**Product**
An electric wire rope hoist with a powered trolley that runs along the lower flange of an I-beam. It serves workshops and small stores that lift machine parts and steel all day and now rely on hand chain blocks.

**Performance**
- Rated load 3000 kg, the rating of our customers' runways
- Lift at least 8 m, at 7 m/min or faster
- Travel at 18 to 25 m/min, so that an operator can walk along
- Duty M3, 25 % running time

**Size and mass**
- Length along the beam: 1150 mm at most
- Hook saddle, fully raised: no more than 1.2 m below the surface the wheels run on
- Mass: 380 kg at most, for light runways

**Safety**
- Rope safety factor of at least 5
- Holds 1.5 times the rated load when power fails
- Stops itself at both ends of the lift, even if a motor switch sticks closed
- Refuses to lift more than 125 % of the rated load

**Site**
- Indoors, with dust and splashes: IP44
- I-beams with sloping flanges, 110 mm wide as delivered; the customer must be able to reset it for flanges up to 142 mm
- Supply 380 V, 50 Hz, three phases
- Less than 50 V at the operator's pendant. Pendant and supply cable come from the installer.

**Business**
- 2000 a year
- Works cost 1500 euros at most
- We are a lifting-gear maker with a general metalworking shop. New tooling must pay for itself within two years.
- Two fitters and a workshop crane build each hoist; there is no assembly line.

## Design

**What hangs on the rope**

The rated load is 29.4 kN. I set the overload cut-out at 110 %, well under the 125 % allowed, so the load path must carry 32.4 kN in lifting, and 44.1 kN when the brake holds 1.5 times the load.

The number of falls comes first. On one fall, a safety factor of 5 asks for a rope that breaks at 147 kN. That is about 17 mm thick, needs a drum of some 306 mm at 18 rope diameters, and puts 4.5 kN m on the gearbox. Four falls need only a 9 mm rope, but 8 m of lift then winds up 32 m of it. On a 162 mm drum that is 66 turns and about 660 mm of groove, which breaks the length limit. A 270 mm drum would bring it down to about 410 mm, but twice the rope and two more sheaves would still have to be paid for.

Two falls carry 14.7 kN each at rated load. A 13 mm rope that breaks above 88 kN gives a factor of 6.0. I wind it on a 270 mm pitch circle, 20.8 rope diameters, with a lead of 14 mm. I lay out 9 m of lift, which takes 21.2 turns, or 297 mm of groove. More than four turns remain on the drum at the bottom. The drum torque is 14.7 kN x 0.135 m = 1.99 kN m.

**Motor at one end, gears at the other**

If the motor sat beyond the gearbox, the hoist would be no longer, but about 150 kg would hang at one end. I estimate that the empty hoist's centre of mass would then lie some 0.2 m from the drum's middle, outside a short trolley's wheelbase. So the motor goes at one end of the drum and the gearbox at the other, and the motor's torque passes through the drum. A 25 mm first shaft runs inside the 38 mm bore of the hollow output shaft. Motor, casing and gearbox take 325, 464 and 240 mm, about 1030 mm in all.

Lifting 29.4 kN at 8 m/min takes 3.9 kW, or 4.2 kW at 94 % efficiency; I choose a 4.5 kW motor at 1380 rpm. Three helical stages, 63/13, 57/19 and 65/13, give 72.7 to 1. The last wheel has a pitch radius of 132 mm, so its teeth carry 15 kN; hence module 4 and case-hardened 20MnCr5.

**A brake without its own magnet**

A plain motor would need a separate brake with a coil, a rectifier and wiring. The cost aim decides against it. I make rotor and stator conical: the field pulls the rotor 1.5 mm into the stator and lifts the brake off its cone, and a spring sets it again when the current stops. The spring has four coils of 6 mm wire, a rate of 26.4 N/mm and 23 mm of compression, which gives 607 N. On a 20 degree cone of 104 mm mean radius, with friction of 0.35, that makes 65 N m. The load puts 1990 / 72.7 = 27 N m on the motor shaft. The trolley's 0.4 kW motor works the same way.

The price is upkeep: the stroke grows as the lining wears, and the brake must be set again when it reaches 3 mm.

**Laying the rope and knowing where the hook is**

A slack rope climbs out of its groove. A ring with a round thread therefore rides in the empty groove and covers the turns just laid. It moves 14 mm for each turn of the drum, so it also shows the hook's height. At either end it pushes a stop on a rod, which works the limit switch. A separate geared limit switch would do only half of this job. The switch breaks two of the motor's phases, so a welded contactor cannot drive on.

The ring is made in segments that pass through a 70 degree window in the casing, so it can be changed without taking the hoist apart.

**Frame and trolley**

The casing is 6 mm plate rolled to 325 mm, with two 12 mm flange rings and a hanger box welded on. Only the rope's socket on it needs a pattern, and the flanges are bored after welding. The drum is S355 tube with welded discs, 12 mm thick under the groove and 11 mm at the seats of the discs: 16.2 kN / (14 x 11 mm) = 105 MPa. At 1.5 times the load it is 143 MPa.

The hanger's top is only 236 mm above the drum axis, which keeps the hook high. Two 30 mm studs carry it between 20 mm side plates. Washers of 4 mm set the track, seven inside and six outside each plate; moving four at each place from outside to inside suits a 142 mm flange. One pinion between two toothed wheels drives both. Their teeth are open, but out of reach in use.

**How the pieces are made**

At 2000 a year, I expect patterns to pay for motor frames, shields and gear cases in grey iron. These are shapes with fins, bosses and bearing seats that would be slow to weld. They get draft, risers on the heavy spots, and seats turned together where one chucking reaches them. Cowls and sheave covers are drawn from sheet. The plates of hanger and trolley are laser-cut, so they need no tools. Hook, crosshead and the gearbox's wheels are forged. Bearings, seals, rope, coupling tyre, limit switch and switchgear are bought. The overload cut-out measures the power drawn in lifting, which saves a load cell.

**Assembly**

The gearbox is built upright, the drum is set on its spline, and the casing is lowered over the drum. The motor, still without its cowl, goes in with its coupling, whose 120 mm tyre passes the 130 mm drum bearing. Then come guide, limit rod, rope and hook block, the trolley, and last the controls. Each module is built on the bench and needs only the crane.

**Check against the brief**

- Load 3000 kg: the drum wall stands at 105 MPa with 10 % overload and 143 MPa at 1.5 times the load, where S355 tube over 16 mm thick yields at 345 MPa; hook, studs, axles and welds must still be worked out, and the whole load path is to be proof-tested.
- Lift: met, 9.0 m for the 8 m asked. Speed: met, 8.05 m/min at 1380 rpm, above 7 m/min.
- Travel: met, 1380 / 28.3 x 3.14 x 0.134 m = 20.5 m/min, within 18 to 25.
- Duty M3, 25 %: motor heating to be tested; tooth strength and bearing life at this duty are not shown and must be calculated.
- Length: met, about 1030 mm over cowl and drain plug; 1150 mm is allowed.
- Raised hook: met, 267 mm above the drum axis and 810 mm below it make about 1.08 m below the running surface, of 1.2 m at most.
- Mass: 340 kg with oil by estimate; to be weighed.
- Rope factor: met, 88 / 14.7 = 6.0; at least 5 is needed.
- Holding: 2.4 times the load by calculation, still above 2 with the stroke at 3 mm; the friction is to be tested.
- End stops: the switch cuts motor power directly; to be tested with a contactor held in.
- Overload: set at 110 %; to be tested.
- IP44: gaskets, glands and lip seals are there, but the limit switch's stem enters its box through a bare gap of 0.25 mm, and that box's lid has no gasket; to be tested. A bellows on the stem and a gasket under the lid must close both.
- Beam: met, 110 to 142 mm by washers, with treads coned for the sloping flange.
- Supply and pendant: met, 380 V and 36 V, under the 50 V limit.
- Works cost and tooling payback: not costed, so both stay open; parts, hours and tools must be reckoned up against 1500 euros and two years before release. The conical motors, single speeds, plate frame and power-sensing cut-out serve them.
- Two fitters and a crane: the modules suit them; the hours are not costed.

Two weak spots remain. The hook drifts 149 mm along the beam over its lift. At the bottom it hangs 88 mm from the trolley's middle, with the axles at 102 mm, so one pair of wheels takes about 93 % of the load. A swing could lift the other pair. The trolley must move 14 mm toward the gearbox, which keeps the hook within 75 mm of its middle, and its stability with a swinging load must be worked out. And at the top the block stops about 100 mm below the casing, but the limit rod's remaining stroke would allow 91 mm of run-on. A neglected brake would use up that room. A switch must lock out lifting once wear brings the stroke to 3 mm, and the empty hook's run-on at that stroke must be measured against the 91 mm, and against the 45 mm that are left when a contactor has welded and the limit switch itself cuts the motor. At the bottom a full load pulls against the brake and runs on further, so that must be measured against the rod's stroke as well.

The wear switch, the shifted trolley and the two seals are not yet in the model that follows; all of them hold up its release.

design.py (build123d, millimetres) builds the pieces and their assembly, and ends with product, the parts list, where each made piece names the folder of its shop programs. Its other words: bodies: what moves as one, the first standing still; joins: how the copies of a body hold; joints: a tree, each at 0 in the pose drawn; stops: copies that meet at the end of a range; couples: gears, screws, belts and cables; followers: pushed along until they touch; springs: their two ends; cables: drawn only; order: each copy with the way it comes from, and how far; show: about six seconds of the product at work; stands: false if it is held, hung or bolted down; mounted: what a wall, door or bench holds; pushed: stays until it is moved on; carries: the load of its use; yearly: how many are made in a year; spec: the ratings, loads, sizes and flows of such a product; drives: what moves each axis; tools: tool points with their payload; harnesses: wires and cables with their ends, holds and runs, cut to length; fills: oil, gas, sand, potting or vacuum in a vessel, not drawn. Part 1 of 6:

FILE: design.py
"""Electric wire rope hoist, 3000 kg on two falls, 9 m of lift, under a powered trolley."""

from math import acos, asin, atan, atan2, cos, degrees, hypot, pi, radians, sin, sqrt, tan
from types import SimpleNamespace as Sizes

from build123d import *


AXIS_Z = 1147  # drum axis above the underside of the hook
FIT = 0.06  # off a spigot or a sliding seat
TIGHT = 0.04  # on a seat that is pressed
K6, P6, N7 = 0.012, 0.03, 0.02  # on a gear shaft, on a motor shaft, and off a bore that grips; a ball bearing's standing ring is a push fit
GROUND = (2, 0.5, 0.5)  # width, depth and root radius of the undercut at a ground shoulder
RUN_OUT = {0.8: (1.3, 0.6), 1.5: (2, 1.1), 2: (3, 1.4), 3: (4, 2)}  # width and depth of the relief of a thread, by its pitch
SHAFT_FILLET, KEYWAY_FILLET = 1, 0.5
RIM_CHAMFER = 0.5  # on the drum and the flanges of the casing
END_FLOAT, OUTPUT_FLOAT, DRUM_FLOAT = 0.3, 0.4, 0.5  # of a gear shaft with its two bearings, of the hollow shaft between its flanged ones, and of the drum
SQUEEZED, RUBBER_GRIP = 0.8, 0.2  # the share of its thickness that a gasket keeps, and the oversize of seals and grommets
DRAFT, POCKET_DRAFT, FORGE_DRAFT, CAST_FILLET, RIB_FILLET, FORGE_FILLET = 1, 2, 7, 3, 2, 5
CLEARANCE = {4: 4.5, 5: 5.5, 6: 6.6, 8: 9}
COARSE = {4: 0.7, 5: 0.8, 6: 1, 8: 1.25, 10: 1.5, 12: 1.75, 24: 3}
CUT = Mode.SUBTRACT

# Bore, outside, width
BEARING = {"6008": (40, 68, 15), "6204": (20, 47, 14), "6208": (40, 80, 18),
           "6304": (20, 52, 15), "6305": (25, 62, 17), "61904": (20, 37, 9), "61926": (130, 180, 24),
           "NJ213": (65, 120, 23), "NJ307": (35, 80, 21), "NJ1010": (50, 80, 16), "NU204": (20, 47, 14), "NU207": (35, 72, 17),
           "51105": (25, 42, 11), "51106": (30, 47, 11), "51108": (40, 60, 13)}
RACE_T, THRUST_PLAY = 3.5, 0.5  # of a thrust bearing, and across its pocket
# DIN 6885 keys by shaft: width, height, depth in the shaft, depth in the hub, length
KEY = {16: (5, 5, 3, 2.3, 18), 20: (6, 6, 3.5, 2.8, 25), 30: (8, 7, 4, 3.3, 25), 36: (10, 8, 5, 3.3, 50)}
# DIN 9250 ribbed lock washers by thread: bore, outside, thickness
LOCK_WASHER = {4: (4.3, 7, 0.5), 6: (6.4, 10, 1), 8: (8.4, 13, 1.2), 10: (10.5, 16, 1.5), 12: (13, 18, 1.5)}

# ---- Casing. Stations run along the drum from its middle; angles run from the front, downward.
SHELL_R, SHELL_T, SHELL_END = 162.5, 6, 220
WINDOW, WINDOW_BAR_D, WINDOW_BAR_R = (-7, 63), 14, 165  # a round bar stiffens each edge
BAR_REACH = degrees(acos((WINDOW_BAR_R ** 2 + SHELL_R ** 2 - WINDOW_BAR_D ** 2 / 4) / (2 * WINDOW_BAR_R * SHELL_R)))
SHELL_ARC = (WINDOW[1] + BAR_REACH, WINDOW[0] + 360 - BAR_REACH)
FLANGE_T, REGISTER_D = 12, 282
CASING_END = SHELL_END + FLANGE_T
MOTOR_FLANGE_D, MOTOR_BOLT_R = 340, 153
GEAR_FLANGE_D, GEAR_STUD_R = 328, 151
POCKET_ANGLES, POCKET_SPAN, STUD_SPREAD = (49, 131, 229, 311), 34, 9
HANGER_IN, HANGER_T, HANGER_TOP, HANGER_SHOULDER, HANGER_CHAMFER = 50, 10, 236, 212, 28
RIB_T = 10
RIB_STATIONS = (-SHELL_END, -RIB_T / 2, SHELL_END - RIB_T)
CABLE_HOLE, CABLE_HOLE_D = (-185, 195), 14
DATA_PLATE_T, DRIVE_RIVET_D, RIVET_RIDGES = 0.5, 2.5, 0.08
DATA_PLATE = Sizes(r=SHELL_R, span=(-71, 71), arc=(-48, -17), inset=(2, 5))  # its rivets stand so many degrees and mm from its edges

# ---- Drum and rope
ROPE_D, ROPE_R, LEAD = 13, 135, 14  # the groove is left-handed
DRUM_D, DRUM_BORE, DISC_D, DRUM_ENDS = 266, 233, 235, (-210, 219)
GROOVE_R, ROPE_SET = 7, 0.2  # the dead turns settle by that much
GROOVE_CENTRE, GROOVE_EDGE_R = ROPE_R - ROPE_D / 2 + GROOVE_R, 0.5  # the groove is 0.35 rope diameters deep, and its crests are rounded
ROPE_EXIT, WOUND_TURNS, DEAD_TURNS = -158, 25, 3
ROPE_END = ROPE_EXIT + WOUND_TURNS * LEAD
DRIVE_WEB, DRIVE_HUB, DRIVE_HUB_R = (170, 186), (170, 220.5), 50
IDLE_WEB, IDLE_HUB, IDLE_HUB_R, IDLE_BORE = (-156, -140), (-162, -132), 102, 170
DRUM_BEARING_AT, DISC_PLAY, WELD_BEVEL = IDLE_HUB[0], 0.2, 4
CLAMP_ANGLES, CLAMP_AT, CLAMP_H, CLAMP_W, CLAMP_HEEL = (6, 20, 34), 207.5, 14, 32, (-9, -6)
CLAMP_SEAT, CLAMP_SEAT_D = 11, 18.5  # the bolts' heads are sunk, and pass 5.5 inside the shell
DRUM_RANGE = (-240, 7400)
LIFT_RATIO = radians(ROPE_R) / 2  # hook travel for each degree of the drum
GUIDE_RANGE = [turn * LEAD / 360 for turn in DRUM_RANGE]

# ---- Rope guide; its stations run from the rope's exit
GUIDE_R, GUIDE_ENDS, GUIDE_ARC, GUIDE_SLOT_W, GUIDE_SLOT_ARC = 149, (-30, 28), (-4, 60), 16, (2, 47)
GUIDE_CREST, GUIDE_ROOT, GUIDE_TOOTH_R = 129.8, 134, GROOVE_R - 0.3  # its round thread lies in the drum's groove
GUIDE_BAND_R, GUIDE_STEP = ROPE_R + ROPE_D / 2 + 1, -GUIDE_SLOT_W / 2 - 1  # the thread ends short of its next tooth
GUIDE_SCREW_AT, GUIDE_TAP_DEPTH = -19, 11.5
# Five rear segments on a strap close the ring; each passes the window
SEGMENT_ARC, SEGMENT_ENDS, SEGMENT_ANGLES = (-29, 29), (-33, 22), range(90, 360, 59)
SEGMENT_SCREW_AT, SEGMENT_SCREW_ANGLES = -26, (-12, 12)
STRAP_T, STRAP_SPAN, STRAP_ARC, STRAP_TAKE_UP = 0.8, (-30, -10), (34, 391), 1.5  # its slots take up wear by so many degrees
STRAP_R = GUIDE_R - STRAP_T
OUTLET_T, OUTLET_ARC, OUTLET_FLAT, OUTLET_SLOT, OUTLET_SCREW_ANGLES = 4, (1, 54.5), 4.2, (5, 44), (4, 16, 49)  # tab and shoe clear the window's bars by 3
OUTLET_RIB_D, OUTLET_RIB_AT, STRIKER_W, TAB_R, TONGUE_SPAN = 10, 22, 6, 180, (-10, 22)
OUTLET_RIB_R, TAB_ROOT = GUIDE_R + OUTLET_T + OUTLET_RIB_D / 2, GUIDE_R + 2 * OUTLET_T
OUTLET_TABS = [(GUIDE_ENDS[0], GUIDE_ENDS[0] + STRIKER_W), TONGUE_SPAN]
SHOE_WALL, SHOE_DEPTH, MOULD_DRAFT = 2.5, 20.5, 0.5
SHOE_PIN_D, SHOE_PIN_L, SHOE_PIN_AT = 4, 8, 6  # from the end of the tab

# ---- Limit rod
ROD_D, ROD_ENDS, ROD_TIP_Z, ROD_BEND, ROD_STROKE = 10, (-284, 206), -20, 16, 6
ROD_THREAD_L, ROD_EYE_D, ROD_EYE_FLATS = 33, 18, 10
BRACKET_X, BRACKET_ANGLE, BRACKET_W, BRACKET_T, BRACKET_HOLES = 146, -21, 16, 2, (-9, 9)
BRACKET_FOOT, BRACKET_KICK, BRACKET_REACH = 17, 22, 14
CURL_R, CURL_ANGLE = ROD_D / 2 + 0.15, 280
STOP_W, STOP_TOP, ROD_TRIP = 10, 13, 3  # the rest of the stroke lets the hook run on by 90 while the brake stops it
STOP_X = (ROPE_EXIT + GUIDE_ENDS[0] + GUIDE_RANGE[0] + ROD_TRIP - STOP_W / 2,
          ROPE_EXIT + GUIDE_ENDS[0] + STRIKER_W + GUIDE_RANGE[1] - ROD_TRIP + STOP_W / 2)

# ---- Dead end; heights run along the rope
ANCHOR_X, ANCHOR_R, ANCHOR_LEAN = 29, 174, 6  # the fall leans by 5 degrees more with the hook up, and by 6 less with it down
LEG_X, WEDGE_AT = ROPE_D / 2 + 0.05, 50  # each leg of the rope from the middle of the clip; the wedge's head
WEDGE_HEAD, WEDGE_TIP = (30, 18), (-62, 6.5)  # height and radius: a wedge of 14 degrees, which locks a greased rope
SOCKET_SPAN, SOCKET_WALL, SOCKET_GAP, WEDGE_T, WEDGE_LIP = (-66, 34), 9, 13.6, 12.5, 1.5
SOCKET_THROAT, BELL_R, BELL_LIP = -40, 10 * ROPE_D, 2  # under the throat a bell mouth beds the fall up to 10 degrees either way
CLIP_AT, TAIL_END = -143, -256

# ---- Gearbox. Stations run from the casing's face; x is to the front and y down.
HELIX, ROOT_FILLET = 10, 0.38  # degrees, and modules


def gear(module, teeth, start, end, shift=0.0, helix=0, angle=20, backlash=None, entry=0):
    """Entry is the chamfer at the start of the teeth."""
    return Sizes(module=module, teeth=teeth, start=start, end=end, shift=shift, helix=helix, angle=angle, entry=entry,
                 backlash=0.06 * module if backlash is None else backlash, r=module * teeth / 2 / cos(radians(helix)))


# Three stages, 72.7 to 1
PINION_1, WHEEL_1 = gear(2, 13, 178, 206, 0.3, HELIX), gear(2, 63, 180, 204, -0.3, -HELIX)
PINION_2, WHEEL_2 = gear(3, 19, 134, 172, 0, -HELIX), gear(3, 57, 136, 170, 0, HELIX)
PINION_3, WHEEL_3 = gear(4, 13, 51, 105, 0.3, HELIX), gear(4, 65, 53, 103, -0.3, -HELIX)
CENTRES_1, CENTRES_2, CENTRES_3 = PINION_1.r + WHEEL_1.r, PINION_2.r + WHEEL_2.r, PINION_3.r + WHEEL_3.r
SECOND_ANGLE = acos((CENTRES_1 ** 2 + CENTRES_3 ** 2 - CENTRES_2 ** 2) / (2 * CENTRES_1 * CENTRES_3))
MAIN, SECOND, THIRD = (0, 0), (CENTRES_1 * cos(SECOND_ANGLE), CENTRES_1 * sin(SECOND_ANGLE)), (CENTRES_3, 0)
DRUM_SPLINE, HUB_SPLINE, SLEEVE_SPLINE, BRAKE_SPLINE = (2, 30), (1.25, 20), (1, 17), (1.25, 24)  # involute: module, teeth
SPLINE_PLAY, SPLINE_ADDENDUM = 0.08, 0.8  # mm, and modules by which the teeth of a hub stand inside the pitch circle
CASE_R, CASE_FLOOR, SEAM, GASKET_T, NECK_R = 163, 12, 50, 0.5, 66
CASE_ROOM_R, CASE_RIBS, CASE_RIB_T, CASE_SPIGOT, LIFTING_AT, LIFTING_DEPTH = 130, (0, 72, 144, 216, 288), 9, 4, 22, 23
NUT_POCKET_R, NUT_POCKET_END = 138, 39
COVER_R, COVER_END_R, COVER_WALL, COVER_END, COVER_RECESS, PANEL_END = 158, 151, 7, 234, 230, 235
COVER_RIM_W = 14  # at the seam; it feeds the screw bosses as the casting freezes
BULGE_R, BULGE_SPAN, BULGE_CORNER, BULGE_BLEND = 104, (80, 229), 18, 20
COVER_FACE, COVER_FLOOR = SEAM + SQUEEZED * GASKET_T, COVER_RECESS - COVER_WALL
PANEL_LOBES = [(*MAIN, 48), (*THIRD, 52), (40, 80, 44)]
SEAM_SCREW_R, SEAM_SCREW_ANGLES, SEAM_SCREW_SEAT = 149, (24, 76, 104, 160, 200, 256, 284, 336), 10
CASE_BEARING_AT, THIRD_BEARING_AT, COVER_BEARING_AT, OUTPUT_SEAL_AT, OUTPUT_SEAL_D, SEAL_BOSS_R = 4, 12, 210, -8, 85, 58
COVER_SEATS, COVER_RIBS = {"6204": MAIN, "6304": SECOND, "6305": THIRD}, (125, 170, 215, 260, 305)
COVER_FLOATS = {"6204": END_FLOAT + OUTPUT_FLOAT, "6304": END_FLOAT, "6305": END_FLOAT}  # the first shaft also floats with the hollow one
BRIDGE_SPAN, BRIDGE_BEARING_AT, BRIDGE_ARMS, BRIDGE_SCREW_R = (108, 131), 112, (100, 190, 280), 125
BRIDGE_SHOULDER = BRIDGE_BEARING_AT + BEARING["NJ1010"][2] + OUTPUT_FLOAT
OUTPUT_HUB, SECOND_HUB, FIRST_HUB = (34, 104), (118, 174), (176, 206)
LEDGE_SPAN, LEDGE_PAD, LEDGE_PAD_W, BRIDGE_SCREW_SEAT, COVER_TAP_DEPTH, DOWEL_DEPTH = 20, 3, 22, 9.5, 21, 13
DOWEL_D, DOWEL_SLOT = 8, 3  # ISO 2338; the second pin of each pair stands in a slot that is so much longer than wide
DOWEL_HOLE, DOWEL_SLIP = DOWEL_D - K6, DOWEL_D + 0.03  # the cover grips the pins; case and bridge slide over them
# The forged bodies of the wheels: radii of hub and rim at the web
FIRST_BODY = Sizes(teeth=WHEEL_1, hub=FIRST_HUB, hub_r=27, rim_r=52, web=10, key=30, spline=None)
SECOND_BODY = Sizes(teeth=WHEEL_2, hub=SECOND_HUB, hub_r=33, rim_r=72, web=12, key=36, spline=None)
OUTPUT_BODY = Sizes(teeth=WHEEL_3, hub=OUTPUT_HUB, hub_r=49, rim_r=111, web=16, key=None, spline=DRUM_SPLINE)
FIRST_KEY_AT, SECOND_KEY_AT = 191.5, 146.5  # both wheels are shrunk on; the fit carries the torque, and the key backs it
HOLLOW_START, HOLLOW_BORE, INPUT_BEARING_AT = -60, 38, -47
PILOT_SEAT_END, PILOT_LEAD_IN = INPUT_BEARING_AT + BEARING["61904"][2] + 2, 1.5  # the pilot bearing comes to its seat through the bore
PILOT_GROOVE_D, PILOT_GROOVE_W, PILOT_CLIP_T = 39, 1.6, 1.5  # DIN 472
DRAIN_AT, DRAIN_SEAT, FILLER_ANGLE, LEVEL_ANGLE, PLUG_AT, PLUG_R, PLUG_SEAT_D = (28, 124), 232, 235, 159, 170, 150.5, 28

# ---- Coupling inside the drum; stations as on the casing
TYRE_SPAN, TYRE_D, TYRE_BOLT_R, TYRE_RING = (-92, -48), 120, 33, (48, 82, 10)  # it goes in and out with the motor, through the drum's bearing
HUB_L, HUB_FLANGE_T, HUB_BOSS_D, HUB_SCREW_AT = 36, 8, 44, 20
SLEEVE_SPAN, SLEEVE_D, SLEEVE_SCREW_AT = (92, 160), 35, 20
SLEEVE_FUNNEL, DISC_LEAD_IN = 7, 1.5  # they find the splines of the gearbox


def spline(size, start, end, entry=0):
    return gear(*size, start, end, backlash=0.03, entry=entry)


INPUT_SHOULDER, DRUM_SHOULDER = SLEEVE_SPAN[1] - CASING_END + 0.5, DRIVE_HUB[1] + DRUM_FLOAT - CASING_END
INPUT_SPLINE = spline(SLEEVE_SPLINE, INPUT_SHOULDER - 32, INPUT_SHOULDER - 10, 2)
HOLLOW_SPLINES = [spline(DRUM_SPLINE, HOLLOW_START + 1, DRUM_SHOULDER - 17, 4), spline(DRUM_SPLINE, OUTPUT_HUB[0] + 24, OUTPUT_HUB[1] - 1.5)]
MOTOR_SPLINE = spline(HUB_SPLINE, 4 - CASING_END - TYRE_SPAN[0], 26 - CASING_END - TYRE_SPAN[0])
INTERMEDIATE_SPLINES = [spline(HUB_SPLINE, TYRE_SPAN[1], TYRE_SPAN[1] + HUB_L - 12), spline(SLEEVE_SPLINE, SLEEVE_SPAN[0] + 10, SLEEVE_SPAN[0] + 32)]

# ---- The two conical brake motors. Stations run from the mounting face
# Slot: radii and widths of a stator slot. Wear: how far the brake wheel can follow its lining into the shield, for 60% of the lining.
ROTOR_STROKE, BRAKE_CONE = 1.5, 20
HOIST_MOTOR = Sizes(
    core=(38, 158), stator_d=210, cone=(73, 53), gap=0.65, slots=36, slot=[(52, 3), (90, 8.5)], wedge=2, head=34, bars=28, bar_w=3.5,
    cage_r=43, ring=6.5, wing=16, seat_d=44, barrel_r=117, bore_d=216, flange=(10, 22), end=210, tie_r=128, tie_d=8,
    roller="NU207", thrust="51108", front_bearing=-50, thrust_at=208, rear_bearing=226, clip_t=2.5, clip_d=75, baffle_d=45, spring=(56, 6),
    ear_r=125, ear_angles=(45, 135, 225, 315), ear_w=18, ear_t=12, ear_tip=134, rim_r=116, brake=(232, 269), brake_r=95.5,
    lining=6, wear=10, hub=(266, 298), hub_d=60, key=None, spline=BRAKE_SPLINE, web=7, fan_r=112, fan_end=305, thread=(24, 1.5), nut_t=14,
    lock_r=23, lock_d=6, cowl=(182, 325), cowl_r=140, cowl_corner=56, cowl_t=1.5, cowl_screw=(6, 198),
    cowl_angles=(27, 153, 207, 333), fins=20, fin_r=142, fin_t=5, spring_coils=4, spring_free=73,
    flange_r=MOTOR_FLANGE_D / 2, root=4, stator_seat=(37, 130), shrink=0.12, rib_t=7, grille=(8, 11, 71))
TRAVEL_MOTOR = Sizes(
    core=(36, 108), stator_d=104, cone=(35, 28), gap=0.45, slots=24, slot=[(27, 2.2), (36, 2.2), (37, 5.7), (44.5, 7.7)], wedge=1, head=19, bars=18, bar_w=2.5,
    cage_r=19, ring=8, wing=4, seat_d=27, barrel_r=60, bore_d=106, flange=(10, 20), end=140, tie_r=66, tie_d=5,
    roller="NU204", thrust="51105", front_bearing=2, thrust_at=130, rear_bearing=145, clip_t=1.75, clip_d=49.5, baffle_d=27.5, spring=(34, 2.8),
    ear_r=63, ear_angles=(30, 150, 270), ear_w=14, ear_t=12, ear_tip=78, rim_r=57, brake=(160, 182), brake_r=44,
    lining=4, wear=7, hub=(179, 203), hub_d=36, key=16, spline=None, web=5, fan_r=60, fan_end=213, thread=(12, 1.5), nut_t=9,
    lock_r=13, lock_d=4, cowl=(141, 225), cowl_r=77, cowl_corner=19, cowl_t=1, cowl_screw=(4, 147),
    cowl_angles=(30, 150, 270), fins=16, fin_r=73, fin_t=4, spring_coils=3, spring_free=30,
    flange_r=73, root=1, stator_seat=(35, 101), shrink=0.08, rib_t=None, grille=(6.5, 10.5, 49))
BRAKE_TEETH = spline(BRAKE_SPLINE, HOIST_MOTOR.hub[0] + 2, HOIST_MOTOR.hub[1] - HOIST_MOTOR.wear - 1)  # within the hub of a new wheel and of a worn one
TRAVEL_SEAL, TRAVEL_SEAL_GAP = (20, 35, 6), 4  # shaft, seat and width; the room in which the rotor and its bearing ring follow a wearing lining
TRAVEL_NOSE = TRAVEL_MOTOR.front_bearing - TRAVEL_SEAL_GAP - TRAVEL_SEAL[2]
BRAKE_SEAL_GAP, BRAKE_SEAL_T, BAFFLE_T = 4, 7, 1  # a lip seal behind the rear bearing and a baffle inside the front one keep the grease in
COWL_PLAY, COWL_SEAT_W = 0.3, 18  # the bosses and ears that carry a cowl are turned
EYE_AT, EYE_SEAT, EYE_TURN = 111, 145, 50
GRILLE_TURN, GRILLE_SINK, GRILLE_CORNER, GRILLE_CENTRE_D = 33, 2.5, 1, 6
MOTOR_PLATE = Sizes(r=HOIST_MOTOR.fin_r + 1, span=(60, 150), arc=(60, 84), inset=(3, 5))
SHIELD_WEB, SHIELD_HUB_R, SHIELD_RIB_H, SHIELD_HOLE, SPIGOT_L = (-15, -2), 73, 42, 55, 4  # of the hoist motor's drive end
SHIELD_BOSS, SHIELD_MOUTH_R, SHIELD_BELL_R = (-61, -26), 54, 60  # its hub is hollow on both sides of the boss for seal and bearing
BOX_GASKET_T, SWITCH_FOOT, SWITCH_FOOT_AT, SWITCH_WALL, SWITCH_COLLAR, GLAND_SEAT_D = 1, (70, 72, 8), (7, 0), 4.25, (4, 5), 29
SWITCH_AT, SWITCH_PAD, SWITCH_BOX, SWITCH_FLOOR, SWITCH_LID_TOP = 150, 143, (100, 98, 42), 6, 78
SWITCH_LID_T, SWITCH_LID_SCREW_AT, SWITCH_CORNER, COLLAR_FILLET, LID_PLAY = 1.2, 60, 13, 1.5, 0.2
LEAD_HOLE_D, LEAD_BUSH_L, HOIST_EARTH, TRAVEL_EARTH = 16, 40, (-12, 30), (-7, 27)
BOX_GASKET_GAP = SQUEEZED * BOX_GASKET_T
SWITCH_BOX_HOLES, LEAD_HOLE, SWITCH_GLAND = [(0, -26), (0, 26)], (-14, 0), (-10, 22)
LIMIT_SWITCH_X, LIMIT_SWITCH, LIMIT_SWITCH_HOLES = 25, (36, 62, 36), [(0, -24), (0, 24)]
TERMINAL_X, TERMINAL_BOARD, TERMINAL_HOLES = -33, (20, 58, 10), [(0, -25), (0, 25)]
TERMINAL_STUDS = [(x, y) for x in (-5, 5) for y in (-14, 0, 14)]
ROD_EYE_AT = ROD_ENDS[0] + CASING_END + SWITCH_AT - LIMIT_SWITCH_X
PLUNGER_END, LIMIT_TERMINALS = 9, [(x, y) for x in (11, -11) for y in (-15, -5, 5, 15)]

# ---- Trolley. Heights run from the drum's axis, depths outward from the beam's web.
TROLLEY_X = -12  # toward the motor, the longer end
WHEEL_X, WHEEL_Z, STUD_Z = 102, 334, 190
BEAM_FLANGE, FLANGE_PLAY, TREAD_D, TREAD_W, WHEEL_FLANGE_D = 110, 3, 134, 32, 170
TRACK = BEAM_FLANGE / 2 + FLANGE_PLAY
WASHER_T, WASHERS_INSIDE, WASHERS_OUTSIDE = 4, 7, 6
PLATE_IN = HANGER_IN + HANGER_T + WASHERS_INSIDE * WASHER_T
PLATE_T, PLATE_HALF, PLATE_BOTTOM, PLATE_SHOULDER, PLATE_TOP = 20, 140, 150, 354, 388
PLATE_OUT = PLATE_IN + PLATE_T
STUD_D, STUD_THREAD = 30, 24
NUT_AT = PLATE_OUT + (WASHERS_OUTSIDE + 1) * WASHER_T
STUD_SHOULDER, SPLIT_PIN_AT, STUD_END = NUT_AT - WASHER_T - 3, NUT_AT + 23, NUT_AT + 31
STUD_SPACER = (31, 45, 2 * HANGER_IN - 0.1)  # it takes the pull of the nuts between the hanger plates
AXLE_D, AXLE_SUNK, AXLE_TIP_D, AXLE_PROUD = 35, 0.5, 22, 1.5
AXLE_COLLAR_D, AXLE_FLANGE_D, AXLE_FLANGE_T = 46, 62, 7  # a 6 mm fillet weld joins the flange to the inside of the plate
WHEEL_BEARINGS, WHEEL_BEARINGS_AT, WHEEL_CLIP_T = ("NU207", "6008"), (34, 56), 2.5
PINION_SETBACK = 4  # behind the faces that guide the wheels on the beam
WHEEL_GEAR, TRAVEL_PINION = gear(2.5, 68, TRACK, 76, backlash=0.25), gear(2.5, 24, TRACK + PINION_SETBACK, 79, backlash=0.25)
REDUCER_Z = WHEEL_Z - sqrt((WHEEL_GEAR.r + TRAVEL_PINION.r) ** 2 - WHEEL_X ** 2)
REDUCER_R, REDUCER_SPIGOT_D, REDUCER_SEAM, REDUCER_FACE, TRAVEL_FACE = 93, 70, PLATE_OUT + 34, PLATE_OUT + 46, PLATE_OUT + 56
REDUCER_EAR_R, REDUCER_EAR_ANGLES, REDUCER_BEARING_AT = 95, (38, 142, 205, 335), PLATE_IN + 5
REDUCER_WHEEL, MOTOR_PINION = gear(1.25, 120, PLATE_OUT + 12, PLATE_OUT + 28, -0.3), gear(1.25, 12, -46, -25, 0.3)
REDUCER_CENTRES = REDUCER_WHEEL.r + MOTOR_PINION.r
TRAVEL_FLANGE_R, TRAVEL_BOLT_R, TRAVEL_LUG_R, TRAVEL_LUG_H = 74, 66, 6, 10
MOTOR_RECESS, MOTOR_TAP_DEPTH, EAR_SEAT, STUD_HOLE = 0.5 - TRAVEL_NOSE, 15, 3, STUD_D + 0.2
TERMINAL_BOX, TERMINAL_BOX_AT, TERMINAL_BOX_SPAN, TERMINAL_LID_H, ENTRY_AT = (72, 82), 79, (64, 99), 18, 84
TERMINAL_LID_RIM, TERMINAL_LID_SLOPE = 3.5, 6
TERMINAL_LID_HOLES, TRAVEL_TERMINAL_X, TRAVEL_LEAD_HOLE = [(-28, -33), (28, 33)], 11, (-10, -30)
REDUCER_KEY_AT, REDUCER_FLOOR, REDUCER_ROOM_R, REDUCER_LIP, PINION_HOLE = PLATE_OUT + 17, PLATE_OUT + 7, REDUCER_R - 9, 3, 26
PINION_FLOOR = TRAVEL_FACE + MOTOR_PINION.start - 1 - TRAVEL_SEAL_GAP  # the end of the rotor's shaft has the same room
REDUCER_SEAL, REDUCER_SEAL_AT, SEAL_LEAD_IN = (28, 40, 7), PLATE_IN - 4, (0.8, 2)  # DIN 3760: shaft, seat and width; the chamfer of its shaft
REDUCER_NOSE, REDUCER_NOSE_BORE = REDUCER_SEAL_AT - 2, 34  # a shoulder holds the seal in against the grease gun
PINION_CLIP_AT, PINION_TAIL, PINION_RELIEF = REDUCER_SEAM + BEARING["6204"][2], 3.2, 3.8

# ---- Hook block. Heights run from the sheave's centre, depths from its middle plane.
BLOCK_AT, BLOCK_TURN = (-82, 8, -701), 42
SHEAVE_PITCH_R, SHEAVE_R, SHEAVE_LAND, SHEAVE_FLANK, SHEAVE_LIP = 137, 150, 1.25, 22.5, 1.5  # the groove is 1.5 rope diameters deep
SHEAVE_HUB, SHEAVE_HUB_R, SHEAVE_WEB, SHEAVE_RIM, SHEAVE_RIM_R = 20.5, 53, 5, 16.5, 120  # half widths and radii
SHEAVE_COVER_R, SHEAVE_COVER_T, EMBOSS, CHEEK_IN, CHEEK_T = 154, 2, 2.5, 33, 8
CHEEK_OUT, CHEEK_BORE, CHEEK_HEAD_R, CHEEK_FOOT_R, CHEEK_L, TIE_DEPTH = CHEEK_IN + CHEEK_T, 40.1, 56, 45, 213, 13
AXLE_THREAD, TRUNNION_D, TRUNNION_THREAD, ROUND_NUT_T = 30, 30, 20, 9
AXLE_NUT_D, TRUNNION_NUT_D, AXLE_SHOULDER, AXLE_END, AXLE_DIMPLE = 58, 38, CHEEK_OUT - 0.5, CHEEK_OUT + ROUND_NUT_T + 2, (10, 4)
LOAD_FIELD, LOAD_FIELD_CORNER = (88, 129, 60, 120), 7  # two radii and two angles
COVER_CORNER, COVER_HOLE, COVER_GAP, FALL_OPENING, FALL_AT = 16, 40.5, 0.2, (30, 84, 8), 56
CROWN_AT, CROWN_R, CROWN_H = 70, 300, 6  # the covers fall away outside the cheeks
CROSSHEAD_DROP, CROSSHEAD_SPAN, CROSSHEAD_W, HOOK_BEARING_AT = 217, (-20, 16), 63, 8
TIE_PINS, OVAL_DROP, OVAL_RIVETS = [(-36, -164), (36, -164)], 109, [(-30, 0), (30, 0)]
HOOK_SHANK_D, HOOK_NUT, HOOK_PIN_AT, HOOK_HANG = 30, (19, 52), 45, -14
HOOK_PITCH, HOOK_COLLAR_D, HOOK_SHOULDER, HOOK_END = 2, 37, CROSSHEAD_SPAN[0] - 1, HOOK_NUT[1] + 1
HOOK_SWING = (-91, 114)  # from where it hangs, until it meets a tie pin or the covers
# The hook from neck to point, near DIN 15401 size 1.6: inner edge, outer edge, thickness
HOOK_ROWS = [((-18, -36), (18, -36), 36), ((-17, -50), (19, -47), 36), ((-11, -71), (26, -61), 36),
             ((1, -96), (43, -78), 38), ((17, -116), (66, -96), 41), ((29, -137), (83, -125), 44),
             ((31, -156), (85, -166), 45), ((23, -171), (65, -206), 43), ((6, -180), (24, -230), 40),
             ((-13, -179), (-22, -225), 37), ((-27, -167), (-50, -193), 32), ((-35, -145), (-59, -154), 26),
             ((-40, -124), (-63, -124), 20), ((-45, -118.5), (-61.5, -116), 12), ((-51, -115.5), (-57, -114), 4)]
LATCH_PIVOT, LATCH_EAR_R, LATCH_L, LATCH_W, LATCH_T, LATCH_PIN_D, LUG_T = (-28.5, -60), 11, 70, 20, 1.5, 5, 8
LATCH_SPRING_TIPS, LATCH_LEAN, LATCH_OPENS, TRUNNION_PLAY = [(-9.2, -24), (16.2, -6)], 1.8, 43.5, 0.3
TRUNNION_SHOULDER = CHEEK_OUT + TRUNNION_PLAY
TRUNNION_END, TRUNNION_DIMPLE = TRUNNION_SHOULDER + ROUND_NUT_T + 1, (6, 3)

# ---- Control box behind the casing
BOX_AT, BOX, BOX_T, BOX_LID_H, BOX_SEAL_T, BOX_SEAL_GAP = (-180, 178, 35), (320, 220, 115), 1.5, 24, 6, 4
BOX_LID_PLAY, CORNER_GAP = 0.8, 0.2  # a side, for folding and paint
BOX_LID_SIZE = (*[side + 2 * (BOX_T + BOX_LID_PLAY) for side in BOX[:2]], BOX_LID_H)
BOX_BRACKET_X, BOX_BRACKET_T, BOX_SCREW_Y = (-205, -65), 15, 98
PANEL_GAP, PANEL_T, RAIL_Y, RAIL_L, RAIL_X, RAIL_HOLES, EARTH_AT = 6, 3, 46, 266, -20, (-115, 115), [(143, 85), (123, 85)]
PANEL_HOLE, PANEL_FLATS, PANEL_FLAT_PLAY = 20.5, 18.5, 0.3  # two flats keep each connector from turning in the wall
STRAIN_EYE_D, STRAIN_EYE_R = 14, 20  # under a box bracket, for the strain wire on which the pendant hangs
# The tow arm stands out from the idler plate. The festoon's tow wire goes in its eye, and the supply cable hangs slack from its clamp to the inlet
TOW_ARM, TOW_EYE_AT, TOW_EYE_D, TOW_CLAMP_AT = (40, 190, 10), 174, 12, 135
SUPPLY_CABLE_D, SUPPLY_CLAMP, SUPPLY_CLAMP_PITCH, SUPPLY_CLAMP_PINCH, SUPPLY_PLATE_T = 14, (30, 42, 16), 26, 0.5, 3  # DIN 3015-1, size 2
HOIST_CABLE_D, TRAVEL_CABLE_D, SHOULDER, SHOULDER_W = 10.8, 6.4, 0.7, 14
CABLE_CLIP_ANGLES, CABLE_CLIP_AT, CABLE_CLIP_REACH, CABLE_CLIP_T = (216, 252, 288), 146, 14, 1


# ================================================================ Frames and places
def frame(origin, x_dir, z_dir):
    return Location(Plane(Vector(origin) + Vector(0, 0, AXIS_Z), x_dir, z_dir))


def polar(r, angle):
    return r * cos(radians(angle)), r * sin(radians(angle))


def ring_of(r, angles):
    return [polar(r, angle) for angle in angles]


def evenly(count, start=0):
    return [start + k * 360 / count for k in range(count)]


def radial(angle, r, station):
    """A place on a cylinder, with z pointing outward and y round it."""
    return Rot(0, 0, angle) * Pos(r, 0, station) * Rot(0, 90, 0)


def meshing(known, turn, centre, other, other_centre):
    """How far a gear is turned so that its teeth lie in the gaps of one that is turned by turn."""
    line = degrees(atan2(other_centre[1] - centre[1], other_centre[0] - centre[0]))
    tooth = turn + twist(known, other.start - known.start) - line
    return (line + 180 + (180 - tooth * known.teeth) / other.teeth) % (360 / other.teeth)


def twist(g, length):
    return degrees(length * tan(radians(g.helix)) / g.r)


FLIP = Rot(0, 180, 0)
DIAGONALS = evenly(4, 45)
DRUM = frame((0, 0, 0), (0, -1, 0), (1, 0, 0))
GUIDE = DRUM * Pos(0, 0, ROPE_EXIT)
GEARBOX = DRUM * Pos(0, 0, CASING_END)
MOTOR = frame((-CASING_END, 0, 0), (0, -1, 0), (-1, 0, 0))
FRONT = frame((0, 0, 0), (1, 0, 0), (0, -1, 0))
SWITCH = FRONT * Pos(-CASING_END - SWITCH_AT, 0, SWITCH_PAD)
ANCHOR = FRONT * Rot(-ANCHOR_LEAN, 0, 0) * Pos(ANCHOR_X, 0, -ANCHOR_R)
CONTROL = frame(BOX_AT, (-1, 0, 0), (0, 1, 0))
DRIVE_SIDE = FRONT * Pos(TROLLEY_X, 0, 0)
IDLE_SIDE = DRIVE_SIDE * FLIP
REDUCER = DRIVE_SIDE * Pos(0, REDUCER_Z, 0)
TRAVEL = REDUCER * Pos(0, -REDUCER_CENTRES, TRAVEL_FACE)
BLOCK = frame(BLOCK_AT, (*polar(1, BLOCK_TURN), 0), (*polar(1, BLOCK_TURN - 90), 0))
BLOCK_SIDES = [BLOCK, BLOCK * FLIP]
HOOK = BLOCK * Pos(0, -CROSSHEAD_DROP, 0) * Rot(0, 0, HOOK_HANG)
LATCH = HOOK * Pos(*LATCH_PIVOT) * Rot(0, 0, LATCH_LEAN)
UPRIGHT = Rot(-90, 0, 0)

THIRD_TURN = meshing(WHEEL_3, 0, MAIN, PINION_3, THIRD)
SECOND_TURN = meshing(WHEEL_2, THIRD_TURN, THIRD, PINION_2, SECOND)
FIRST_TURN = meshing(WHEEL_1, SECOND_TURN, SECOND, PINION_1, MAIN)
THIRD_SHAFT = GEARBOX * Pos(*THIRD) * Rot(0, 0, THIRD_TURN)
SECOND_SHAFT = GEARBOX * Pos(*SECOND) * Rot(0, 0, SECOND_TURN)
FIRST_SHAFT = GEARBOX * Rot(0, 0, FIRST_TURN)
COUPLING = DRUM * Rot(0, 0, FIRST_TURN)
ROTOR = MOTOR * Rot(0, 0, -FIRST_TURN)
TRAVEL_ROTOR = TRAVEL * Rot(0, 0, meshing(REDUCER_WHEEL, 0, MAIN, MOTOR_PINION, (0, -REDUCER_CENTRES)))

MOTOR_BOLTS = ring_of(MOTOR_BOLT_R, DIAGONALS)
GEAR_STUDS = ring_of(GEAR_STUD_R, [angle + side * STUD_SPREAD for angle in POCKET_ANGLES for side in (-1, 1)])
SEAM_SCREWS = [*ring_of(SEAM_SCREW_R, SEAM_SCREW_ANGLES), (CENTRES_3 + NECK_R - 10, 0)]
SEAM_DOWELS = ring_of(SEAM_SCREW_R, (90, 270))
BRIDGE_SCREWS = ring_of(BRIDGE_SCREW_R, [angle - 4 for angle in BRIDGE_ARMS])
BRIDGE_DOWELS = ring_of(BRIDGE_SCREW_R, [angle + 5 for angle in BRIDGE_ARMS[::2]])
SIDE_PLUGS = [radial(angle, PLUG_R, PLUG_AT) for angle in (FILLER_ANGLE, LEVEL_ANGLE)]
LIFTING_HOLE = radial(270, CASE_R, LIFTING_AT)
HUB_SCREW, SLEEVE_SCREW = radial(0, HUB_BOSS_D / 2, HUB_SCREW_AT), radial(0, SLEEVE_D / 2, SLEEVE_SCREW_AT)
TYRE_BOLTS = ring_of(TYRE_BOLT_R, evenly(6, 30))
HUBS = [COUPLING * Pos(0, 0, TYRE_SPAN[0]) * FLIP, COUPLING * Pos(0, 0, TYRE_SPAN[1])]
CLAMPS = [radial(angle, DRUM_D / 2, CLAMP_AT - LEAD * angle / 360) for angle in CLAMP_ANGLES]
BRACKETS = [radial(BRACKET_ANGLE, SHELL_R, side * BRACKET_X) for side in (-1, 1)]
BRACKET_SCREWS = [place * Pos(0, y, BRACKET_T) for place in BRACKETS for y in BRACKET_HOLES]
KICK = Pos(0, BRACKET_FOOT, 2 * BRACKET_T) * Rot(BRACKET_KICK, 0, 0) * Pos(0, 0, -2 * BRACKET_T)
ROD_OUT, ROD_DOWN, _ = (BRACKETS[0] * KICK * Pos(0, BRACKET_REACH, BRACKET_T + CURL_R)).position
STOPS = [FRONT * Pos(x, -ROD_DOWN, ROD_OUT) for x in STOP_X]
ROD_NUTS = [FRONT * Pos(ROD_ENDS[0], 0, ROD_OUT) * UPRIGHT * side * Pos(0, 0, ROD_EYE_FLATS / 2) for side in (Location(), FLIP)]
DATA_RIVETS, MOTOR_RIVETS = [[radial(angle + turn * plate.inset[0], plate.r + DATA_PLATE_T, end + side * plate.inset[1])
                              for angle, turn in zip(plate.arc, (1, -1)) for end, side in zip(plate.span, (1, -1))] for plate in (DATA_PLATE, MOTOR_PLATE)]
SEGMENTS = [Pos(0, 0, LEAD * (1 - angle / 360)) * Rot(0, 0, angle) for angle in SEGMENT_ANGLES]  # they follow the groove
SEGMENT_TAPS = [radial(angle, STRAP_R, SEGMENT_SCREW_AT) for angle in SEGMENT_SCREW_ANGLES]
GUIDE_SCREWS = [segment * tap * Pos(0, 0, STRAP_T) for segment in SEGMENTS for tap in SEGMENT_TAPS]
OUTLET_SCREWS = [radial(angle, GUIDE_R + OUTLET_T, GUIDE_SCREW_AT) for angle in OUTLET_SCREW_ANGLES]
GUIDE_TAPS = [place * Pos(0, 0, -OUTLET_T - STRAP_T) for place in OUTLET_SCREWS]
SHOE = radial(OUTLET_ARC[1], TAB_R - SHOE_DEPTH, sum(TONGUE_SPAN) / 2) * Pos(0, OUTLET_FLAT + 1.5 * OUTLET_T)
SHOE_PIN = Pos(0, 0, SHOE_DEPTH - SHOE_PIN_AT) * UPRIGHT
EYE = radial(90, EYE_SEAT, EYE_AT)
CABLE_CLIPS = [radial(angle, HOIST_MOTOR.fin_r, CABLE_CLIP_AT) for angle in CABLE_CLIP_ANGLES]
SWITCH_ON_FRAME = MOTOR.inverse() * SWITCH
SWITCH_ENTRY = Pos(SWITCH_GLAND[0], 1 - SWITCH_BOX[1] / 2, SWITCH_GLAND[1]) * Rot(90, 0, 0)
SWITCH_LID_SCREWS = [radial(angle, SWITCH_BOX[0] / 2 + SWITCH_LID_T, SWITCH_LID_SCREW_AT) for angle in (0, 180)]
PLUNGER = Pos(LIMIT_SWITCH_X, 0, ROD_OUT - SWITCH_PAD) * Rot(0, 90, 0)
AXLES = [(side * WHEEL_X, WHEEL_Z) for side in (-1, 1)]
STUDS = [(side * WHEEL_X, STUD_Z) for side in (-1, 1)]
HANGER_HOLES = [(TROLLEY_X + x, z) for x, z in STUDS]
WHEELS = [side * Pos(*axle) for side in (DRIVE_SIDE, IDLE_SIDE) for axle in AXLES]
WHEEL_TURNS = [meshing(TRAVEL_PINION, 0, (0, REDUCER_Z), WHEEL_GEAR, axle) for axle in AXLES]
STUD_ENDS = [side * Pos(*stud) for side in (DRIVE_SIDE, IDLE_SIDE) for stud in STUDS]
WASHERS_AT = [*(HANGER_IN + HANGER_T + k * WASHER_T for k in range(WASHERS_INSIDE)),
              *(PLATE_OUT + k * WASHER_T for k in range(WASHERS_OUTSIDE))]
REDUCER_EARS = ring_of(REDUCER_EAR_R, REDUCER_EAR_ANGLES)
TRAVEL_AXIS = (0, -REDUCER_CENTRES)
NIPPLE = radial(12, REDUCER_R, PLATE_OUT + 12)
TRAVEL_BOLTS = ring_of(TRAVEL_BOLT_R, DIAGONALS)
TERMINALS = Pos(0, 0, TERMINAL_BOX_AT) * UPRIGHT
TERMINAL_ENTRIES = [TERMINALS * radial(angle, TERMINAL_BOX[0] / 2 + 3, ENTRY_AT) for angle in (0, 180)]
BOX_SCREWS = [(BOX_AT[0] - x, side * BOX_SCREW_Y) for x in BOX_BRACKET_X for side in (-1, 1)]
BOX_BRACKET_HOLES = [Pos(-BOX_AT[1], side * BOX_SCREW_Y - BOX_AT[2]) * Rot(0, -90, 0) for side in (-1, 1)]
BRACKET_CLIP = Pos(26 - BOX_AT[1], -BOX_AT[2] - BOX[1] / 2) * Rot(90, 0, 0)
TRAVEL_CLIP = DRUM * Pos(0, 0, BOX_BRACKET_X[0]) * BRACKET_CLIP * Rot(0, 0, 135)
PANEL_TOP = BOX_T + PANEL_GAP + PANEL_T
RAILS = [Pos(RAIL_X, side * RAIL_Y, PANEL_TOP) for side in (1, -1)]
PANEL_TAPS = [*EARTH_AT, *[(RAIL_X + x, side * RAIL_Y) for x in RAIL_HOLES for side in (-1, 1)]]
BOX_LID = Pos(0, 0, BOX[2] + BOX_SEAL_GAP + BOX_T) * FLIP
BOX_LID_SCREWS = [Pos(x, 0, 0) * radial(angle, BOX_LID_SIZE[1] / 2, BOX[2] - 10) for angle in (90, 270) for x in (-100, 100)]
HOIST_OUTLET = Pos(0, -85, 0) * radial(0, BOX[0] / 2, 70)
TRAVEL_OUTLET = Pos(132, 0, 0) * radial(90, BOX[1] / 2, 45)
BOX_SOCKETS = [Pos(0, y, 0) * radial(0, BOX[0] / 2, 70) for y in (25, -25)]
STRAIN_EYE = (STRAIN_EYE_R - BOX_AT[1], BOX[1] / 2 - BOX_AT[2] + STRAIN_EYE_R)
TOW = IDLE_SIDE * Pos(0, STUD_Z, PLATE_OUT) * UPRIGHT * Rot(0, 0, 180)
TOW_CLAMP = TOW * Pos(0, TOW_CLAMP_AT, SUPPLY_CLAMP[2])
SUPPLY_CLAMP_HOLES = [(0, side * SUPPLY_CLAMP_PITCH / 2) for side in (-1, 1)]


def cowl_screws(m):
    return [radial(angle, m.cowl_r, m.cowl_screw[1]) for angle in m.cowl_angles]


def stator_screw(m):
    return radial(270, m.barrel_r, middle(m.core))


def key_place(d, station):
    """The floor of a keyseat."""
    return radial(0, d / 2 - KEY[d][2], station)


def middle(span):
    return (span[0] + span[1]) / 2


# ================================================================ Sketches and features
def outline(*corners):
    """A polygon; a third number rounds that corner."""
    with BuildSketch(mode=Mode.PRIVATE) as sketch:
        Polygon(*[corner[:2] for corner in corners], align=None)
        for x, y, radius in [corner for corner in corners if len(corner) == 3]:
            fillet(sketch.vertices().sort_by_distance((x, y, 0))[0], radius)
    return sketch.sketch


def half_section(*corners):
    """Radii and stations of a piece that is round about z."""
    return Plane.XZ * outline(*corners)


def shaft_section(start, *steps, edge=0.8):
    """The half section of a stepped shaft with chamfered ends. A step is a diameter and the station where it ends;
    a seat or thread adds the width and depth of the relief at its shoulder, and has a lead-in at its other end.
    One more number rounds the roots of its shoulders."""
    corners, radii = [(0, start)], [0, *[step[0] / 2 for step in steps], 0]
    for (_, end, *more), before, r, after in zip(steps, radii, radii[1:], radii[2:]):
        relief, root = (more[:2], more[2:]) if len(more) > 1 else ([], more)
        for at, way, beside in ((start, 1, before), (end, -1, after)):
            if relief and beside > r:
                corners += [(r - relief[1], at, *root), (r - relief[1], at + way * relief[0]), (r, at + way * sum(relief))][::way]
            elif not beside or relief and r - beside > edge:
                corners += [(r - edge, at), (r, at + way * edge)][::way]
            else:
                corners.append((r, at, *root) if beside > r else (r, at))
        start = end
    return half_section(*corners, (0, start))


def lean(length, angle=FORGE_DRAFT):
    return abs(length) * tan(radians(angle))


def sector(inner, outer, start, end):
    with BuildSketch(mode=Mode.PRIVATE) as sketch:
        with BuildLine():
            for r in (inner, outer):
                ThreePointArc(polar(r, start), polar(r, (start + end) / 2), polar(r, end))
            for angle in (start, end):
                Line(polar(inner, angle), polar(outer, angle))
        make_face()
    return sketch.sketch

def wrapped(*circles):
    """The outline of a band drawn tight round circles (x, y, radius), listed anticlockwise."""
    pairs = list(zip(circles, circles[1:] + circles[:1]))
    normals = [degrees(atan2(b[1] - a[1], b[0] - a[0]) - acos((a[2] - b[2]) / hypot(b[0] - a[0], b[1] - a[1]))) for a, b in pairs]

    def on(circle, angle):
        return Vector(*circle[:2]) + Vector(*polar(circle[2], angle))

    with BuildSketch(mode=Mode.PRIVATE) as sketch:
        with BuildLine():
            for k, (a, b) in enumerate(pairs):
                before, after = normals[k - 1], normals[k]
                ThreePointArc(on(a, before), on(a, before + (after - before) % 360 / 2), on(a, after))
                Line(on(a, after), on(b, after))
        make_face()
    return sketch.sketch


def rounded(width, height, radius):
    return outline(*[(x * width / 2, y * height / 2, radius) for x, y in ((-1, -1), (1, -1), (1, 1), (-1, 1))])


def tooth_outline(g, grown=0.0):
    """Involute teeth with rounded roots, the first on +x; grown gives the broached hole that takes them."""
    pressure = atan(tan(radians(g.angle)) / cos(radians(g.helix)))
    base, tip = g.r * cos(pressure), g.r + g.module * (1 + g.shift) + grown
    root = g.r - g.module * ((SPLINE_ADDENDUM if grown else 1.25) - g.shift)
    thickness = pi * g.r / g.teeth + 2 * g.shift * g.module * tan(pressure) - g.backlash + grown

    def half_angle(r):
        roll = acos(min(base / r, 1))
        return degrees(thickness / (2 * g.r) + tan(pressure) - pressure - tan(roll) + roll)

    slope = acos(min(base / root, 1))
    run = ROOT_FILLET * g.module * tan(pi / 4 - slope / 2) if g.module > 2 else 0  # fine teeth have sharp roots
    foot, toe, edges = root + run * cos(slope), half_angle(root) + degrees(run / root), []
    radii = [foot + share * (tip - foot) for share in ((0, 0.2, 0.45, 0.7, 1) if base > foot else (0, 0.4, 1))]
    for centre in evenly(g.teeth):
        for side in (-1, 1):
            flank = [polar(r, centre + side * half_angle(r)) for r in radii]
            edges.append(Edge.make_spline([Vector(*point) for point in flank]) if base > foot else Edge.make_three_point_arc(*flank))
            if run:
                edges.append(Edge.make_tangent_arc(polar(root, centre + side * toe), polar(1, centre + side * (toe - 90)), flank[0]))
        edges.append(Edge.make_line(*[polar(tip, centre + side * half_angle(tip)) for side in (-1, 1)]))
        edges.append(Edge.make_line(polar(root, centre + toe), polar(root, centre + 360 / g.teeth - toe)))
    return Face(Wire.combine(edges)[0])


def pad(sketch, start, end, mode=Mode.ADD, at=Location()):
    """Extrudes a sketch between two stations."""
    plane = Plane(at).offset(start)
    extrude(plane * sketch, end - start, dir=plane.z_dir, mode=mode)


def boss(d, start, end, at=(MAIN,), mode=Mode.ADD):
    """Round bosses between two stations, at points or places."""
    with Locations(*at), Locations((0, 0, (start + end) / 2)):
        Cylinder(d / 2, end - start, mode=mode)


def bore(d, start, end, at=(MAIN,)):
    boss(d, start, end, at, CUT)


def lead_in(d, station, way, at=MAIN, edge=1):
    """The chamfer at the mouth of a bore that opens that way along z."""
    with Locations(Pos(*at, station - way * edge / 2)):
        Cone(*(d / 2, d / 2 + edge)[::way], edge, mode=CUT)


def chamfered_bore(d, start, end, edge=1):
    revolve(half_section((0, start), (d / 2 + edge, start), (d / 2, start + edge), (d / 2, end - edge), (d / 2 + edge, end), (0, end)), Axis.Z, mode=CUT)


def drafted(sketch, start, end, angle=DRAFT, corner=0):
    """A body that narrows from start to end, where its edge is rounded."""
    with BuildPart(mode=Mode.PRIVATE) as part:
        extrude([face if face.normal_at().Z > 0 else -face for face in sketch.faces()], abs(end - start), taper=angle)
        if corner:
            fillet(part.edges().group_by(Axis.Z)[-1], corner)
        if end < start:
            mirror(about=Plane.XY, mode=Mode.REPLACE)
    return Pos(0, 0, start) * part.part


def blend(r=RIB_FILLET):
    """Fillets the roots of what was added or cut last."""
    fillet(edges(Select.NEW), r)


def pockets(inner, outer, rib, start, end):
    """Six pockets in a ring, with ribs between them."""
    with BuildSketch(mode=Mode.PRIVATE) as sketch:
        Circle(outer)
        Circle(inner, mode=CUT)
        with PolarLocations(0, 3, 30):
            Rectangle(2 * outer + 2, rib, mode=CUT)
        fillet(kinks(sketch), 2 * CAST_FILLET)
    return drafted(sketch.sketch, start, end, POCKET_DRAFT, CAST_FILLET)


def ribs(angles, t, *corners):
    """Radial ribs with this side view, drafted from the station of its first corner to that of its last."""
    root, tip = corners[0][1], corners[-1][1]
    half = t / 2 - lean(tip - root, POCKET_DRAFT)
    with BuildPart(mode=Mode.PRIVATE) as rib:
        extrude(half_section(*corners), t, both=True)
        extrude(Plane.YZ * outline((-t / 2, root), (t / 2, root), (half, tip), (-half, tip)), corners[1][0], both=True, mode=Mode.INTERSECT)
    return [Rot(0, 0, angle) * rib.part for angle in angles]


def holes(table):
    """Each row: diameter, depth, places, and a pitch if it is tapped."""
    for d, depth, places, *_ in table:
        bore(d, -depth, 1, places)


def kinks(sketch):
    """The corners of a sketch at which its edges do not run on smoothly."""
    def sharp(vertex):
        a, b = [edge % end for edge in sketch.edges() for end in (0, 1) if (edge @ end - Vector(vertex)).length < 1e-4]
        return a.cross(b).length > 0.05

    return sketch.vertices().filter_by(sharp)


def hexagon(flats, start, end):
    pad(outline(*ring_of(flats / sqrt(3), evenly(6))), start, end)


def teeth(g):
    face, width = tooth_outline(g), g.end - g.start
    if g.helix:
        add(Solid.extrude_linear_with_rotation(Pos(0, 0, g.start) * face, (0, 0, g.start), (0, 0, width), twist(g, width)))
    else:
        pad(face, g.start, g.end)
    if g.entry:
        tip = g.r + g.module
        revolve(half_section((tip - g.entry, g.start), (tip + 1, g.start), (tip + 1, g.start + g.entry + 1)), Axis.Z, mode=CUT)


def neck(size):
    """The diameter that lets the hob run out of a spline."""
    return size[0] * (size[1] - 2.5) - 0.3


def pinion_core(g):
    """The step of a shaft that lies under the teeth."""
    return 2 * (g.r - g.module * (1.25 - g.shift)) - 0.1, g.end


def spline_tip(size):
    return size[0] * (size[1] / 2 + 1)


def spline_outline(size):
    return tooth_outline(spline(size, 0, 0), SPLINE_PLAY)


def spline_bore(size):
    return size[0] * (size[1] - 2 * SPLINE_ADDENDUM)


def spline_hole(size, start, end):
    pad(spline_outline(size), start, end, CUT)


def keyseat(d, station):
    width, height, _, _, length = KEY[d]
    with BuildPart(mode=Mode.PRIVATE) as seat:
        with BuildSketch():
            SlotOverall(length, width)
        extrude(amount=height)
        fillet(seat.edges().group_by(Axis.Z)[0], KEYWAY_FILLET)
    add(key_place(d, station) * seat.part, mode=CUT)


def keyway(d):
    half, top = KEY[d][0] / 2, d / 2 + KEY[d][3]
    return outline((0, -half), (top, -half, KEYWAY_FILLET), (top, half, KEYWAY_FILLET), (0, half))


def keyed_bore(d, start, end):
    chamfered_bore(d, start, end)
    pad(keyway(d), start, end, CUT)


def dish(inner, outer, face, floor):
    """A ring-shaped recess with drafted sides in the face of a wheel."""
    revolve(half_section((inner, face), (inner + 2, floor, 3), (outer - 2, floor, 3), (outer, face)), Axis.Z, mode=CUT)


def helix_turn(r, section_r, start):
    """One left-handed turn of round section, in step with the rope on the drum."""
    with BuildPart(mode=Mode.PRIVATE) as part:
        with BuildLine():
            Helix(LEAD, LEAD, r, lefthand=True)
        with BuildSketch(Plane.XZ), Locations((r, 0)):
            Circle(section_r)
        sweep(is_frenet=True)
    return Pos(0, 0, start) * Rot(0, 0, -360 * (start - ROPE_EXIT) / LEAD) * part.part


def tray(width, height, depth, t):
    """Sheet with four walls folded up, their corners closed for welding."""
    for across, along, turn, wing in ((width, height, 0, 0), (height, width, 90, t + CORNER_GAP)):
        a, at = across / 2, Rot(0, 0, turn) * Rot(90, 0, 0)
        channel = outline((-a, depth), (-a, 0, 2 * t), (a, 0, 2 * t), (a, depth), (a - t, depth), (a - t, t, t), (t - a, t, t), (t - a, depth))
        pad(channel, 2 * t + CORNER_GAP - along / 2, along / 2 - 2 * t - CORNER_GAP, at=at)
        for x in (-a, a - t):
            pad(outline((x, 3 * t), (x + t, 3 * t), (x + t, depth), (x, depth)), wing - along / 2, along / 2 - wing, at=at)


# ================================================================ Casing
def make_casing_shell():
    with BuildPart() as part:
        extrude(sector(SHELL_R - SHELL_T, SHELL_R, *SHELL_ARC), SHELL_END, both=True)
        bore(5, -12, 0, BRACKET_SCREWS)
        bore(DRIVE_RIVET_D, -8, 0, DATA_RIVETS)
    return part.part


def make_window_bar():
    with BuildPart() as part:
        boss(WINDOW_BAR_D, -SHELL_END, SHELL_END)
    return part.part
